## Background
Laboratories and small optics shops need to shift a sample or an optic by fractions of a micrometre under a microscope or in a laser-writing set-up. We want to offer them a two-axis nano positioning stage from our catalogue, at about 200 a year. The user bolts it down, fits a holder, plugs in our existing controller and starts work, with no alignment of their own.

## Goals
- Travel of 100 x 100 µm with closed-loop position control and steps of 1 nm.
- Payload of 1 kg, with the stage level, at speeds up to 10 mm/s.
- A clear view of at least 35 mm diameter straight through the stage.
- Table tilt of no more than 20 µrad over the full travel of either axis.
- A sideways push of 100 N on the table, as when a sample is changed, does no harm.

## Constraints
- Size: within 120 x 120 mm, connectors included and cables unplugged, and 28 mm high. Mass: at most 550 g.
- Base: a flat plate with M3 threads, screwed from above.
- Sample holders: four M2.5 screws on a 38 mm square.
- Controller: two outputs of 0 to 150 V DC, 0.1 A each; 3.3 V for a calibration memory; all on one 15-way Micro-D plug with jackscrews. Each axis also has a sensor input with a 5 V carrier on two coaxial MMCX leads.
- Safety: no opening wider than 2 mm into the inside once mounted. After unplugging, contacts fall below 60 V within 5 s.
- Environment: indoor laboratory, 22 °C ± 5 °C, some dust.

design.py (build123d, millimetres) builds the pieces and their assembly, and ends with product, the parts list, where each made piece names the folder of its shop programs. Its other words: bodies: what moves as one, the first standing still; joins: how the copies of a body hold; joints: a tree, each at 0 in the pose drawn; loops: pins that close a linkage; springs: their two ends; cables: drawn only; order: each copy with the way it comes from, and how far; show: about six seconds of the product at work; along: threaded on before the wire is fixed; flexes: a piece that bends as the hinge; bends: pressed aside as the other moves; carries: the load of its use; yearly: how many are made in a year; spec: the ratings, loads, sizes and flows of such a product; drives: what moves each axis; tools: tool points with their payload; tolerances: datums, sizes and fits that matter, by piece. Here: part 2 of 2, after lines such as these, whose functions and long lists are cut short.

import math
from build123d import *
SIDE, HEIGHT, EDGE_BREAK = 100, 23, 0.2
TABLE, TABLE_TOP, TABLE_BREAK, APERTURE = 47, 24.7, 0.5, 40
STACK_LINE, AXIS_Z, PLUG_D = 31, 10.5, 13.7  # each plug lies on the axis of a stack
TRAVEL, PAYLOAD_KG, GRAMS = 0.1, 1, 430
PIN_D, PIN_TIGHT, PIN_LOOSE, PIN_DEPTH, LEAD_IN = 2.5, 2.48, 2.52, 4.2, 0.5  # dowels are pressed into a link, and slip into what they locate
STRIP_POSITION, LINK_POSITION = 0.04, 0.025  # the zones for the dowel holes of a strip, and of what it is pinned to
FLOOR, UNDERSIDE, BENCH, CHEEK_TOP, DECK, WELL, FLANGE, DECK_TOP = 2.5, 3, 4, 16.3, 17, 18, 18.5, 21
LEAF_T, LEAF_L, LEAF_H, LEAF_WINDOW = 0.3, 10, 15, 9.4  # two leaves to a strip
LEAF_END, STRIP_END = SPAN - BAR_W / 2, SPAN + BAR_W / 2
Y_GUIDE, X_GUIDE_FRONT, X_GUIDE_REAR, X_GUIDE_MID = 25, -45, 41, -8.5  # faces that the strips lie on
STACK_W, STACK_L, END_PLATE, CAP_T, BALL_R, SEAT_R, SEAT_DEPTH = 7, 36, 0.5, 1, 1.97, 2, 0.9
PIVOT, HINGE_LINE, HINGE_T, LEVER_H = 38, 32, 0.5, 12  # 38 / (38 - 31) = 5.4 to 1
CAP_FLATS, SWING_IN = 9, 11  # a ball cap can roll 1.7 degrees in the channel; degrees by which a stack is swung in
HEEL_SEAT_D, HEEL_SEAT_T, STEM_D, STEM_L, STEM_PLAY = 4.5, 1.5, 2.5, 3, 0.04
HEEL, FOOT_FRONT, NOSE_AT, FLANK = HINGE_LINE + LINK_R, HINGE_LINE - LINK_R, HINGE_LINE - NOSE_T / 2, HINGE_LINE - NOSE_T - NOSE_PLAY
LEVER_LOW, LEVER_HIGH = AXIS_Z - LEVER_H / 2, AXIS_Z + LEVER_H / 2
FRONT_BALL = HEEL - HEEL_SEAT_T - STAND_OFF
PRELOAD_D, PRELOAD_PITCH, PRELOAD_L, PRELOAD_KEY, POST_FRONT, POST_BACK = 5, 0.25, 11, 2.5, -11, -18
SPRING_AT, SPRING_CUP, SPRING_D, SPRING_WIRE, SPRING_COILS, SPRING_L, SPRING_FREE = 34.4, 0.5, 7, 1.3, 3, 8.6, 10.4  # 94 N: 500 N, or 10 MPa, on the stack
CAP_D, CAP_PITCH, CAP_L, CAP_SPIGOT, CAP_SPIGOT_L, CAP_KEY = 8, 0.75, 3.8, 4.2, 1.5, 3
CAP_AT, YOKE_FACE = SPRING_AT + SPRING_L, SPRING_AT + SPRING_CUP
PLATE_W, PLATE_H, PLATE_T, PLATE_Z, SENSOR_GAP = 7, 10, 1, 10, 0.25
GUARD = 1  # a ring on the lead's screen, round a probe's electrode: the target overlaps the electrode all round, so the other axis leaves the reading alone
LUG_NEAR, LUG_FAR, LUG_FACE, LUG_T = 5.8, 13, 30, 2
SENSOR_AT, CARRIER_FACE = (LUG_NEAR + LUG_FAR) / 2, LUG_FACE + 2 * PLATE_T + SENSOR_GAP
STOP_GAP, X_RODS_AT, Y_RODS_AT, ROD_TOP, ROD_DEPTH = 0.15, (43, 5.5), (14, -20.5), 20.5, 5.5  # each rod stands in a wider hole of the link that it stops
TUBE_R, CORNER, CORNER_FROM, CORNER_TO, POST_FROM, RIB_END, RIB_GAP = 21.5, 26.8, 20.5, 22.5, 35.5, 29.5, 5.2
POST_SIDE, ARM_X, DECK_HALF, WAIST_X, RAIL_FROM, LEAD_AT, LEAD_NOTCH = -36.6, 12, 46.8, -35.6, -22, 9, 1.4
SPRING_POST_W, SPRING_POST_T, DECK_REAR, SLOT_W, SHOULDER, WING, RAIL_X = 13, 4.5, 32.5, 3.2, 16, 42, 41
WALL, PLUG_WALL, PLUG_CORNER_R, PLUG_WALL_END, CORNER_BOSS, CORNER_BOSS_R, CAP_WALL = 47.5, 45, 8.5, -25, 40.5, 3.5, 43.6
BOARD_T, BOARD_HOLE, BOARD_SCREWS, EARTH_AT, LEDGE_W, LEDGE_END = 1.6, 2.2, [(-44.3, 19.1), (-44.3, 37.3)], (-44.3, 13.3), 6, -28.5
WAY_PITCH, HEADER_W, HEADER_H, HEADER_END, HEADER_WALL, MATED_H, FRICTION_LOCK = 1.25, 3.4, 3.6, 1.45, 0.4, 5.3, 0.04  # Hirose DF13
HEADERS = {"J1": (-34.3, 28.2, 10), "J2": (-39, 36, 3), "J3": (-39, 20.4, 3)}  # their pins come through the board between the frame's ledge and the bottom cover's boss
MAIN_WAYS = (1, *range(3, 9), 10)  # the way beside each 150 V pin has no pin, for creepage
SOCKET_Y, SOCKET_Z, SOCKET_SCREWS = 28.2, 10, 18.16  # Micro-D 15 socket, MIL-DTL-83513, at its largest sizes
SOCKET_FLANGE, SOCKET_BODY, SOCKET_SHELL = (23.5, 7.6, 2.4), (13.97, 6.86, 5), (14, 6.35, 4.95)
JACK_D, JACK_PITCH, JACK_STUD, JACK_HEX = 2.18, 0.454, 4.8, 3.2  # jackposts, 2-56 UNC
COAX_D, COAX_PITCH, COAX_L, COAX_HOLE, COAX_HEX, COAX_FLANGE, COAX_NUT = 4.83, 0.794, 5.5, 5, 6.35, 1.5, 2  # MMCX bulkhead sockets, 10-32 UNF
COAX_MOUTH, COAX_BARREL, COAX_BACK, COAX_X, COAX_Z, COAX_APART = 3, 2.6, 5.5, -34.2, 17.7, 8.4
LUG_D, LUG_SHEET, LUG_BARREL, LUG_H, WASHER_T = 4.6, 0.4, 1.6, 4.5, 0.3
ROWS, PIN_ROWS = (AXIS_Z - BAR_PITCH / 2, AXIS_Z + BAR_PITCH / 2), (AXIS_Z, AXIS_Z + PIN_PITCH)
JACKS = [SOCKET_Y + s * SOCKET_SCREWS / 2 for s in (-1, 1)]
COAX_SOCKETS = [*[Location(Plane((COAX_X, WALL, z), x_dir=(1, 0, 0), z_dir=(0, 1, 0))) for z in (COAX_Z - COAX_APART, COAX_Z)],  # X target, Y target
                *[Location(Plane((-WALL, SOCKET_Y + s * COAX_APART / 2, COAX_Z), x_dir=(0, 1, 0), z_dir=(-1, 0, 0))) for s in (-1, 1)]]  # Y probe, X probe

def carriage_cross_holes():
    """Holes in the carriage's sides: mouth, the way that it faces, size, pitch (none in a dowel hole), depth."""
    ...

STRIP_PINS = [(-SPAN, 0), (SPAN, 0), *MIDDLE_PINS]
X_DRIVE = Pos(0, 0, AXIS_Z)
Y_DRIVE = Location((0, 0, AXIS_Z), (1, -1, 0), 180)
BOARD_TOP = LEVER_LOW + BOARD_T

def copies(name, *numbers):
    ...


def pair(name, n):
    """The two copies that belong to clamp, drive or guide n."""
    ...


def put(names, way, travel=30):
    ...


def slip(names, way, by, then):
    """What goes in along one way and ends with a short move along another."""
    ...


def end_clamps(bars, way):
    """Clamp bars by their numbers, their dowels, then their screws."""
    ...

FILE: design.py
def drive_steps(n, drive, back, aside):
    """On the bench. The screw is run in only until the stack has no play, so that the hinge stays straight."""
    up = list(drive.z_axis.direction)
    swung = Vector(back).rotate(Axis((0, 0, 0), up), -SWING_IN)
    turn = {"at": list((drive * Pos(STACK_LINE, FRONT_BALL)).position), "axis": up, "angle": -SWING_IN}
    return [{"put": [f"Lever-{n}"]}, slip([f"Heel seat-{n}"], back, STEM_L + 1, up), {"put": [f"@stack {n}"], "turn": turn, "path": [list(8 * swung), [50 * v for v in aside]]},
            put([f"Preload screw-{n}"], back)]


def lead(d, finish, *points):
    return {"d": d, "finish": finish, "through": [[body, list(at), list(way)] for body, at, way in points]}


def plug_top(name, way):
    """Where the lead of that way, counted from the front, enters a plug."""
    x, y, ways = HEADERS[name]
    return x, y + (way - (ways + 1) / 2) * WAY_PITCH, BOARD_TOP + MATED_H


def made(folder, material, finish, **more):
    return {"folder": folder, "material": material, "finish": finish, **more}


def close_holes(zone, points):
    """Reamed dowel holes that are held to a close position, by a point on the axis of each."""
    return {"general": "ISO 2768-mK", "features": [{"at": list(at), "size": "H7", "position": zone} for at in points]}


def thread(male, d, pitch, start, end):
    return {"male": male, "d": d, "pitch": pitch, "from": list(start), "to": list(end)}


EAST, WEST, NORTH, SOUTH, ABOVE, BELOW = [1, 0, 0], [-1, 0, 0], [0, 1, 0], [0, -1, 0], [0, 0, 1], [0, 0, -1]
ALLOY, BRIGHT, SATIN = "aluminium 7075-T6", "silver", "aluminium"  # frame and platform are plated with bright nickel, which looks silver-white
STACK = "multilayer piezo stack actuator 7 x 7 x 36, 150 V, 40 um (at least 38 um), 3.6 uF"
SWING = round(math.degrees(STOP_GAP / PIVOT), 2)  # of a lever, as far as the overload stops allow

# Supply, from the controller. The Micro-D socket, its pigtail and header J1 carry drives and memory; each sensor plate has a coaxial socket of its own:
#   X drive, 0 to 150 V DC, limited to 0.1 A: amplifier 1, ways 10 and 8, header J2, red and black lead to the X stack
#   Y drive, 0 to 150 V DC, limited to 0.1 A: amplifier 2, ways 1 and 3, header J3, red and black lead to the Y stack
#   X sensor, 5 V carrier, under 1 mA: bridge 1, sockets 1 (target) and 4 (probe), an unbroken coax from each to its plate
#   Y sensor, 5 V carrier, under 1 mA: bridge 2, sockets 2 (target) and 3 (probe), an unbroken coax from each to its plate
#   Calibration memory, 3.3 V, 3 mA: ways 4 to 7 (clock, ground, data, supply). The socket's earth lead goes to the lug on the frame.
# No mains reaches the stage: the fuse and the current limits are in the controller.
# The leads are tacked to the hatch's edge and the links with dabs of silicone, which are not drawn
# There is no brake. On a stop the controller shuts its amplifiers off, and each stack bleeds through 0.47 MOhm on the board.
WIRE, COAX, PIGTAIL, BEND, LANE_Z, ARCH_Z, COAX_RUN, RISER_X = 0.6, 0.7, 0.5, 2, 2.2, 13.4, 15.6, -28.9
SOCKET_BACK, ELECTRODE, DROP, PLATE_EDGE = SOCKET_BODY[2] - SIDE / 2, (STACK_W + WIRE) / 2 + 0.1, STACK_LINE - STACK_W / 2 - 1.5, SENSOR_AT + PLATE_W / 2


def over_into(header, way):
    """Over the board, and down into a plug."""
    x, y, top = plug_top(header, way)
    return [("frame", (x + BEND, y, ARCH_Z), WEST), ("frame", (x, y, top), BELOW)]


def up_the_riser(y, to):
    return [("frame", (RISER_X + BEND, y, LANE_Z), WEST), ("frame", (RISER_X, y, LANE_Z + BEND), ABOVE), ("frame", (RISER_X, y, to - BEND), ABOVE)]


def x_stack_lead(finish, side, way):
    """From the electrode on the upper or lower side, out of the channel, and on the bottom cover behind the aperture."""
    x, y, z = DROP - 0.4 * side, LEAD_AT - side, AXIS_Z + side * ELECTRODE
    lane, run, end = (TABLE + 1 - side) / 2, ARCH_Z + (side - 1) / 2, plug_top("J2", way)[1]
    return lead(WIRE, finish, ("frame", (STACK_LINE, y, z), WEST), ("frame", (DROP + BEND, y, z), WEST), ("frame", (DROP, y, z - BEND), BELOW), ("frame", (DROP, y, LANE_Z + BEND), BELOW),
                ("frame", (x, y + BEND, LANE_Z), NORTH), ("frame", (x, lane - BEND, LANE_Z), NORTH), ("frame", (x - BEND, lane, LANE_Z), WEST), *up_the_riser(lane, run),
                ("frame", (RISER_X, lane + BEND, run), NORTH), ("frame", (RISER_X, end - BEND, run), NORTH), ("frame", (RISER_X - BEND, end, run), WEST), *over_into("J2", way))


def y_stack_lead(finish, side, way):
    """From the electrode on the upper or lower side, down the carriage's notch, and on the bottom cover beside the aperture."""
    x, y, z = side - LEAD_AT, 0.4 * side - DROP, AXIS_Z + side * ELECTRODE
    lane, end = (side - TABLE) / 2, plug_top("J3", way)[1]
    return lead(WIRE, finish, ("carriage", (x, -STACK_LINE, z), NORTH), ("carriage", (x, -DROP - BEND, z), NORTH), ("carriage", (x, -DROP, z - BEND), BELOW), ("carriage", (x, -DROP, LANE_Z + BEND), BELOW),
                ("carriage", (x - BEND, y, LANE_Z), WEST), ("frame", (lane + BEND, y, LANE_Z), WEST), ("frame", (lane, y + BEND, LANE_Z), NORTH), ("frame", (lane, end - BEND, LANE_Z), NORTH),
                ("frame", (lane - BEND, end, LANE_Z), WEST), *up_the_riser(end, ARCH_Z), ("frame", (RISER_X - BEND, end, ARCH_Z), WEST), *over_into("J3", way))


def sensor_lead(body, start, way, socket, *between):
    """From the edge of a plate to the back of its socket; the screen is unbroken."""
    back = COAX_SOCKETS[socket - 1] * Pos(0, 0, -COAX_BACK)
    return lead(COAX, "white plastic", (body, start, way), *[("frame", at, heading) for at, heading in between], ("frame", back.position, back.z_axis.direction))


def pigtail(n, way):
    """Its loop lets the main plug be led through the wall ahead of the socket, and be lifted off its header."""
    x, y, top = plug_top("J1", way)
    end = SOCKET_Y + (n - 3.5) * 0.9
    return lead(PIGTAIL, "white plastic", ("frame", (x, y, top), ABOVE), ("frame", (x - 1.15 * BEND, (y + end) / 2, ARCH_Z + 0.2), WEST), ("frame", (x - 2.3 * BEND, end, top - 0.6), BELOW),
                ("frame", (x - 3.5 * BEND, end, SOCKET_Z - 1.6), WEST), ("frame", (SOCKET_BACK, end, SOCKET_Z - 0.6), WEST))


TARGET_EDGE, PROBE_EDGE, PLATE_TOP = LUG_FACE + PLATE_T / 2, CARRIER_FACE - PLATE_T / 2, PLATE_Z + PLATE_H / 2 - COAX
LOW_SOCKET, LUG_TOP = COAX_Z - COAX_APART, (EARTH_AT[0] + (LUG_D + LUG_BARREL) / 2, EARTH_AT[1], LEVER_LOW + LUG_H)
CABLES = [
    x_stack_lead("black plastic", -1, 1), x_stack_lead("red plastic", 1, 3), y_stack_lead("red plastic", -1, 1), y_stack_lead("black plastic", 1, 3),
    sensor_lead("platform", (-PLATE_EDGE, TARGET_EDGE, LOW_SOCKET), WEST, 1, ((-Y_GUIDE, PROBE_EDGE, LOW_SOCKET), WEST), ((RISER_X, POST_FROM - 0.5, LOW_SOCKET), (-1, 2, 0))),
    sensor_lead("platform", (-TARGET_EDGE, PLATE_EDGE, PLATE_TOP), NORTH, 2, ((-TARGET_EDGE, STRIP_END, COAX_RUN), NORTH), ((-TARGET_EDGE, RIB_END + RIB_GAP, COAX_RUN), NORTH)),
    sensor_lead("frame", (-PROBE_EDGE, PLATE_EDGE, PLATE_TOP), NORTH, 3, ((-PROBE_EDGE, STRIP_END + 2, COAX_RUN), NORTH), ((WAIST_X, SOCKET_Y - COAX_APART / 2, COAX_RUN), WEST)),
    sensor_lead("frame", (-PLATE_EDGE, PROBE_EDGE, PLATE_TOP), WEST, 4, ((WAIST_X + 2, SOCKET_Y + COAX_APART / 2, PLATE_TOP + 0.3), WEST)),
    *[pigtail(n, way) for n, way in enumerate(MAIN_WAYS)],
    lead(WIRE, "green plastic", ("frame", LUG_TOP, ABOVE), ("frame", (LUG_TOP[0], LUG_TOP[1] + 3, SOCKET_Z + 2), NORTH), ("frame", (LUG_TOP[0], SOCKET_Y - 8, SOCKET_Z + 2), NORTH),
         ("frame", (SOCKET_BACK, SOCKET_Y - 4.5, SOCKET_Z + 0.6), WEST)),
]

product = {
    "name": "XY nano positioning stage",
    "yearly": 200,
    "pieces": {
        "Frame": made("frame", ALLOY, BRIGHT, threads=[thread(False, CAP_D, CAP_PITCH, (0, SIDE / 2, AXIS_Z), (0, CAP_WALL, AXIS_Z)),
                                                       *[thread(False, JACK_D, JACK_PITCH, (-SIDE / 2, y, SOCKET_Z), (-WALL, y, SOCKET_Z)) for y in JACKS]]),
        "Carriage": made("carriage", ALLOY, SATIN, threads=[thread(False, CAP_D, CAP_PITCH, (-CAP_AT - CAP_L, 0, AXIS_Z), (SPRING_POST_T - CAP_AT - CAP_L, 0, AXIS_Z))]),
        "Platform": made("platform", ALLOY, BRIGHT),
        "Top cover": made("top_cover", "aluminium 5052-H32", SATIN),
        "Bottom cover": made("bottom_cover", "aluminium 5052-H32", SATIN),
        "Plug": made("plug", "acetal (POM)", "black plastic"),
        "Guide strip": made("guide_strip", "stainless spring steel 301", "stainless steel", flexible=True),
        "Clamp bar": made("clamp_bar", "stainless steel 304", "stainless steel"),
        "Middle bar": made("middle_bar", "stainless steel 304", "stainless steel"),
        "Strip anchor": made("strip_anchor", ALLOY, SATIN),
        "Lever": made("lever", "alloy steel 42CrMo4", "blackened steel", threads=[thread(False, PRELOAD_D, PRELOAD_PITCH, (STACK_LINE, POST_BACK, 0), (STACK_LINE, POST_FRONT, 0))]),
        "Heel seat": made("heel_seat", "stainless steel 420", "stainless steel"),
        "Yoke": made("yoke", "alloy steel 42CrMo4", "blackened steel"),
        "Ball cap": made("ball_cap", "stainless steel 420", "stainless steel"),
        "Preload screw": made("preload_screw", "stainless steel 420", "stainless steel", threads=[thread(True, PRELOAD_D, PRELOAD_PITCH, (0, 0, 0), (0, 0, -PRELOAD_L))]),
        "Return spring": made("return_spring", "spring steel", "steel"),
        "Spring cap": made("spring_cap", "stainless steel 303", "stainless steel", threads=[thread(True, CAP_D, CAP_PITCH, (0, 0, 0), (0, 0, -CAP_L))]),
        "Probe carrier": made("probe_carrier", ALLOY, SATIN),
        "Board": made("board", "FR4", "green plastic"),
        "Piezo stack": {"bought": STACK, "finish": "green plastic", "material": "ceramic", "grams": 13.8},
        "Piezo end plate": {"bought": STACK, "finish": "white plastic", "material": "ceramic", "grams": 0.2},
        "Sensor probe": {"bought": f"capacitive sensor probe 7 x 10, gold on ceramic, guarded electrode {PLATE_W - 2 * GUARD} x {PLATE_H - 2 * GUARD}",
                         "finish": "gold", "material": "ceramic", "grams": 0.3},
        "Sensor target": {"bought": "capacitive sensor target 7 x 10, gold on ceramic", "finish": "gold", "material": "ceramic", "grams": 0.3},
        "X stop rod": {"bought": "ISO2338 2.5x8"},
        "Y stop rod": {"bought": "ISO2338 2.5x6"},
        "Dowel": {"bought": "hardened dowel pin ISO 8734 2.5 x 8", "finish": "steel", "material": "hardened shaft steel", "grams": 0.3},
        "Strip dowel": {"bought": "ISO2338 2x5"},
        "Anchor dowel": {"bought": "ISO2338 2.5x4"},
        "O-ring": {"bought": "ORING 12x1", "material": "rubber NBR"},
        "Jackpost": {"bought": "Micro-D jackpost 2-56, hex 3.2 x 4.95", "finish": "stainless steel", "material": "stainless steel", "grams": 0.3,
                     "threads": [thread(True, JACK_D, JACK_PITCH, (0, 0, 0), (0, 0, -JACK_STUD))]},
        **{f"{use} {part}": {"bought": f"Hirose DF13 {ways}-way keyed {part} connector, 150 V 1 A", "finish": "beige plastic", "material": "PA6", "grams": 0.03 * ways}
           for use, ways in (("Main", 10), ("Drive", 3)) for part in ("header", "plug")},
        "Panel socket": {"bought": "Micro-D 15-way panel socket connector, pre-wired, 300 V 3 A", "finish": "nickel", "material": "aluminium", "grams": 3},
        "Sensor socket": {"bought": "MMCX coaxial bulkhead socket connector, crimp, 10-32 UNF", "finish": "gold", "material": "brass", "grams": 1.2,
                          "threads": [thread(True, COAX_D, COAX_PITCH, (0, 0, 0), (0, 0, COAX_L))]},
        "Socket nut": {"bought": "panel nut 10-32 UNF, hex 6.35 x 2", "finish": "gold", "material": "brass", "grams": 0.3, "threads": [thread(False, COAX_D, COAX_PITCH, (0, 0, 0), (0, 0, COAX_NUT))]},
        "Toothed washer": {"bought": "toothed lock washer DIN 6798 A M2", "finish": "stainless steel", "material": "stainless steel", "grams": 0.03},
        "Earth lug": {"bought": "earth ring terminal M2", "finish": "tin", "material": "copper", "grams": 0.1},
        **{name: {"bought": size, "finish": "stainless steel"} for name, size in (
            ("Cover screw", "ISO10642 M2x4"), ("Clamp screw", "ISO10642 M2x5"), ("Anchor screw", "ISO10642 M2.5x8"), ("Short yoke screw", "ISO10642 M2x5"),
            ("Long yoke screw", "ISO10642 M2x12"), ("Lever screw", "ISO4762 M2.5x6"), ("Carrier screw", "ISO7380 M2.5x14"), ("Board screw", "ISO4762 M2x5"),
            ("Earth screw", "ISO4762 M2x5"))},
    },
    # A strip is clamped to two bodies, a lever bends at its notch, and a stack grows along its whole length. Each strip is listed with one body
    # and each lever with the link that its foot is screwed to; a lever's own body holds what its heel carries
    "bodies": {
        "frame": ["Frame-1"],
        "carriage": ["Carriage-1", "Guide strip-3", "Guide strip-4", *copies("Clamp bar", *range(1, 9)), *copies("Strip dowel", *range(1, 9)), *copies("Clamp screw", *range(1, 17)),
                     "Yoke-1", "Short yoke screw-1", "Long yoke screw-1", "Lever-2", "Piezo stack-2", "Ball cap-3", "Preload screw-2", "Return spring-2", "Spring cap-2",
                     *pair("Y stop rod", 1), *pair("Dowel", 2), *pair("Lever screw", 2)],
        "platform": ["Platform-1", "Middle bar-3", *copies("Clamp screw", 21, 22), *copies("Strip dowel", *range(13, 17)), "Yoke-2", "Short yoke screw-2", "Long yoke screw-2", *pair("Sensor target", 1)],
        "X lever": ["Heel seat-1", "Ball cap-2", "Piezo end plate-1"],
        "Y lever": ["Heel seat-2", "Ball cap-4", "Piezo end plate-2"],
    },
    "joins": [
        *[[f"O-ring-{n}", other, "press"] for n in (1, 2) for other in (f"Plug-{n}", "Frame-1")],  # squeezed rubber: a plug can be pushed out from inside and used again
        *[[pin, link, "press"] for link, pins in (("Frame-1", [*pair("X stop rod", 1), *pair("Dowel", 1), *copies("Anchor dowel", 1, 2, 3, 4)]),
                                                  ("Carriage-1", [*pair("Y stop rod", 1), *pair("Dowel", 2)])) for pin in pins],
        # A strip's dowels have open ends and a transition fit: each takes anaerobic retaining compound, put into the link's hole only
        *[[pin, link, how] for link, pins in (("Carriage-1", copies("Strip dowel", *range(1, 9))), ("Strip anchor-1", pair("Strip dowel", 5)), ("Strip anchor-2", pair("Strip dowel", 6)),
                                              ("Platform-1", copies("Strip dowel", *range(13, 17)))) for pin in pins for how in ("press", "glue")],
        *[[f"Ball cap-{2 * n - 1}", f"Piezo stack-{n}", "glue"] for n in (1, 2)],
        *[[f"Ball cap-{2 * n}", f"Piezo end plate-{n}", "glue"] for n in (1, 2)],
        *[[f"Heel seat-{n}", f"Lever-{n}", "glue"] for n in (1, 2)],
        *[[f"Sensor probe-{n}", f"Probe carrier-{n}", "glue"] for n in (1, 2)],
        *[[f"Sensor target-{n}", "Platform-1", "glue"] for n in (1, 2)],
        *[join for use, count in (("Main", 1), ("Drive", 2)) for n in range(1, count + 1)
          for join in ([f"{use} header-{n}", "Board-1", "solder"], [f"{use} plug-{n}", f"{use} header-{n}", "press"])],  # a friction lock, which comes apart by hand
    ],
    # X and Y have the controller's range; the rods stop an overload at three times that. They run on bending leaves, and nothing slides
    "joints": [
        {"name": "X", "type": "slide", "on": "frame", "moves": "carriage", "at": [0, 0, AXIS_Z], "axis": NORTH, "range": [-TRAVEL / 2, TRAVEL / 2]},
        {"name": "Y", "type": "slide", "on": "carriage", "moves": "platform", "at": [0, 0, AXIS_Z], "axis": WEST, "range": [-TRAVEL / 2, TRAVEL / 2]},
        {"name": "X notch", "type": "hinge", "on": "frame", "moves": "X lever", "at": [PIVOT, HINGE_LINE, AXIS_Z], "axis": BELOW, "range": [-SWING, SWING], "flexes": "Lever-1"},
        {"name": "Y notch", "type": "hinge", "on": "carriage", "moves": "Y lever", "at": [-HINGE_LINE, -PIVOT, AXIS_Z], "axis": ABOVE, "range": [-SWING, SWING], "flexes": "Lever-2"},
    ],
    # The return spring keeps each nose on the outer flank of its yoke; the inner flank never touches
    "loops": [
        {"between": ["carriage", "X lever"], "type": "slot", "at": [0, NOSE_AT, AXIS_Z], "axis": ABOVE, "along": EAST},
        {"between": ["platform", "Y lever"], "type": "slot", "at": [-NOSE_AT, 0, AXIS_Z], "axis": ABOVE, "along": NORTH},
    ],
    "bends": [[f"Guide strip-{n}", link] for link, strips in (("Carriage-1", (1, 2)), ("Platform-1", (3, 4))) for n in strips],
    "springs": [
        {"copy": "Return spring-1", "from": ["carriage", [0, SPRING_AT, AXIS_Z]], "to": ["frame", [0, CAP_AT, AXIS_Z]]},
        {"copy": "Return spring-2", "from": ["platform", [-SPRING_AT, 0, AXIS_Z]], "to": ["carriage", [-CAP_AT, 0, AXIS_Z]]},
    ],
    # What a stack of 38 um leaves for the load at 150 V, after spring and leaves: rated at the end of the travel, peak at its middle. The speed takes 40 mA.
    "drives": [{"joint": axis, "by": [f"Piezo stack-{n}", f"Piezo end plate-{n}"], "rated": 12, "peak": 39, "speed": 10, "brake": False} for n, axis in ((1, "X"), (2, "Y"))],
    "tools": [{"on": "Platform-1", "at": [0, 0, TABLE_TOP], "payload_kg": PAYLOAD_KG}],
    "carries": [{"on": ["Platform-1"], "newtons": 9.81 * PAYLOAD_KG}],
    # A strip goes on four dowels at once. Each group of its holes, and of theirs, is reamed in one clamping.
    "tolerances": {
        "Guide strip": close_holes(STRIP_POSITION, [(x, y, LEAF_T / 2) for x, y in STRIP_PINS]),
        "Strip anchor": close_holes(LINK_POSITION, [(0, 0, z - FLOOR) for z in PIN_ROWS]),
        "Platform": close_holes(LINK_POSITION, [(s * (Y_GUIDE - PIN_DEPTH / 2), 0, z) for s in (1, -1) for z in PIN_ROWS]),
        "Carriage": close_holes(LINK_POSITION, [Vector(at) - Vector(way) * depth / 2 for at, way, _, pitch, depth in carriage_cross_holes() if not pitch]),
    },
    "cables": CABLES,
    # Screws inside take removable thread locker. The probes are slid up to a shim once the carriage is in. Each zero is set last, through its
    # key bore and with the sensor read, when spring and stops hold the lever's arm.
    "order": [
        {"group": "platform", "steps": [
            {"put": ["Platform-1"]}, put(["Sensor target-1"], NORTH), put(["Sensor target-2"], WEST),
            put(pair("Strip dowel", 7), EAST), put(["Guide strip-3"], EAST), put(["Middle bar-3"], EAST), put(pair("Clamp screw", 11), EAST),
            slip(["Guide strip-4"], WEST, 0.5, BELOW), put(pair("Strip dowel", 8), WEST), put(["Yoke-2"], WEST), put(["Short yoke screw-2", "Long yoke screw-2"], WEST)]},
        *[{"group": f"stack {n}", "steps": [{"put": [f"Piezo stack-{n}", f"Piezo end plate-{n}"]}, put([f"Ball cap-{2 * n - 1}"], back), put([f"Ball cap-{2 * n}"], ahead)]}
          for n, back, ahead in ((1, SOUTH, NORTH), (2, EAST, WEST))],
        *[{"group": f"drive {n}", "steps": drive_steps(n, *place)} for n, place in ((1, (X_DRIVE, SOUTH, WEST)), (2, (Y_DRIVE, EAST, NORTH)))],
        *[{"group": f"probe {n}", "steps": [{"put": [f"Probe carrier-{n}"]}, put([f"Sensor probe-{n}"], way)]} for n, way in ((1, SOUTH), (2, EAST))],
        *[{"group": f"guide {n}", "steps": [{"put": [f"Strip anchor-{n}"]}, put(pair("Strip dowel", 4 + n), SOUTH), put([f"Guide strip-{n}"], SOUTH), put([f"Middle bar-{n}"], SOUTH),
                                            put(pair("Clamp screw", 8 + n), SOUTH)]} for n in (1, 2)],
        *[{"group": f"plug {n}", "steps": [{"put": [f"Plug-{n}"]}, put([f"O-ring-{n}"], way)]} for n, way in ((1, NORTH), (2, WEST))],
        {"group": "board", "steps": [{"put": ["Board-1"]}, put(["Main header-1", *pair("Drive header", 1)], ABOVE)]},
        {"group": "carriage", "steps": [
            {"put": ["Carriage-1"]}, put(pair("Y stop rod", 1), ABOVE), put(pair("Dowel", 2), ABOVE), put(["@platform"], ABOVE), *end_clamps([5, 6], EAST), *end_clamps([7, 8], WEST),
            put(["@drive 2"], BELOW), put(pair("Lever screw", 2), ABOVE), put(["Return spring-2"], WEST), put(["Spring cap-2"], WEST),
            put(["Yoke-1"], BELOW), put(["Short yoke screw-1", "Long yoke screw-1"], NORTH),
            put(["@guide 1"], SOUTH), *end_clamps([1, 2], SOUTH), put(["@guide 2"], NORTH), *end_clamps([3, 4], NORTH)]},
        {"put": ["Frame-1"]},
        put([*pair("X stop rod", 1), *pair("Dowel", 1), *copies("Anchor dowel", 1, 2, 3, 4)], ABOVE), put(["@drive 1"], ABOVE), put(pair("Lever screw", 1), BELOW),
        put(["@board"], ABOVE), put(pair("Board screw", 1), ABOVE), put(["@probe 1"], ABOVE), put(["@probe 2"], ABOVE), put(copies("Carrier screw", 1, 2, 3, 4), ABOVE),
        slip(pair("Sensor socket", 2), EAST, COAX_L + 0.1, ABOVE), put(pair("Socket nut", 2), WEST),
        put(["Panel socket-1"], WEST), put(pair("Jackpost", 1), WEST), put(["Main plug-1"], ABOVE), put(["Earth lug-1"], ABOVE), put(["Toothed washer-1"], ABOVE), put(["Earth screw-1"], ABOVE),
        put(["@carriage"], ABOVE), put(pair("Anchor screw", 1), BELOW), put(["Return spring-1"], NORTH), put(["Spring cap-1"], NORTH), put(pair("Drive plug", 1), ABOVE),
        *[slip([f"Sensor socket-{n}"], SOUTH, COAX_L + 0.1, ABOVE) for n in (1, 2)], put(pair("Socket nut", 1), NORTH),
        put(["Bottom cover-1"], BELOW), put(copies("Cover screw", 5, 6, 7, 8), BELOW), put(["Top cover-1"], ABOVE), put(copies("Cover screw", 1, 2, 3, 4), ABOVE),
        put(["@plug 1"], SOUTH), put(["@plug 2"], EAST),
    ],
    "show": [{"move": {"X": x * TRAVEL / 2, "Y": y * TRAVEL / 2}, "seconds": 0.75} for x, y in ((-1, -1), (1, -1), (1, 0), (-1, 0), (-1, 1), (1, 1), (1, -1), (0, 0))],
    "spec": {"grams": GRAMS, "size": [None, SIDE, TABLE_TOP], "volts": 150},  # volts: DC, on the stacks
}
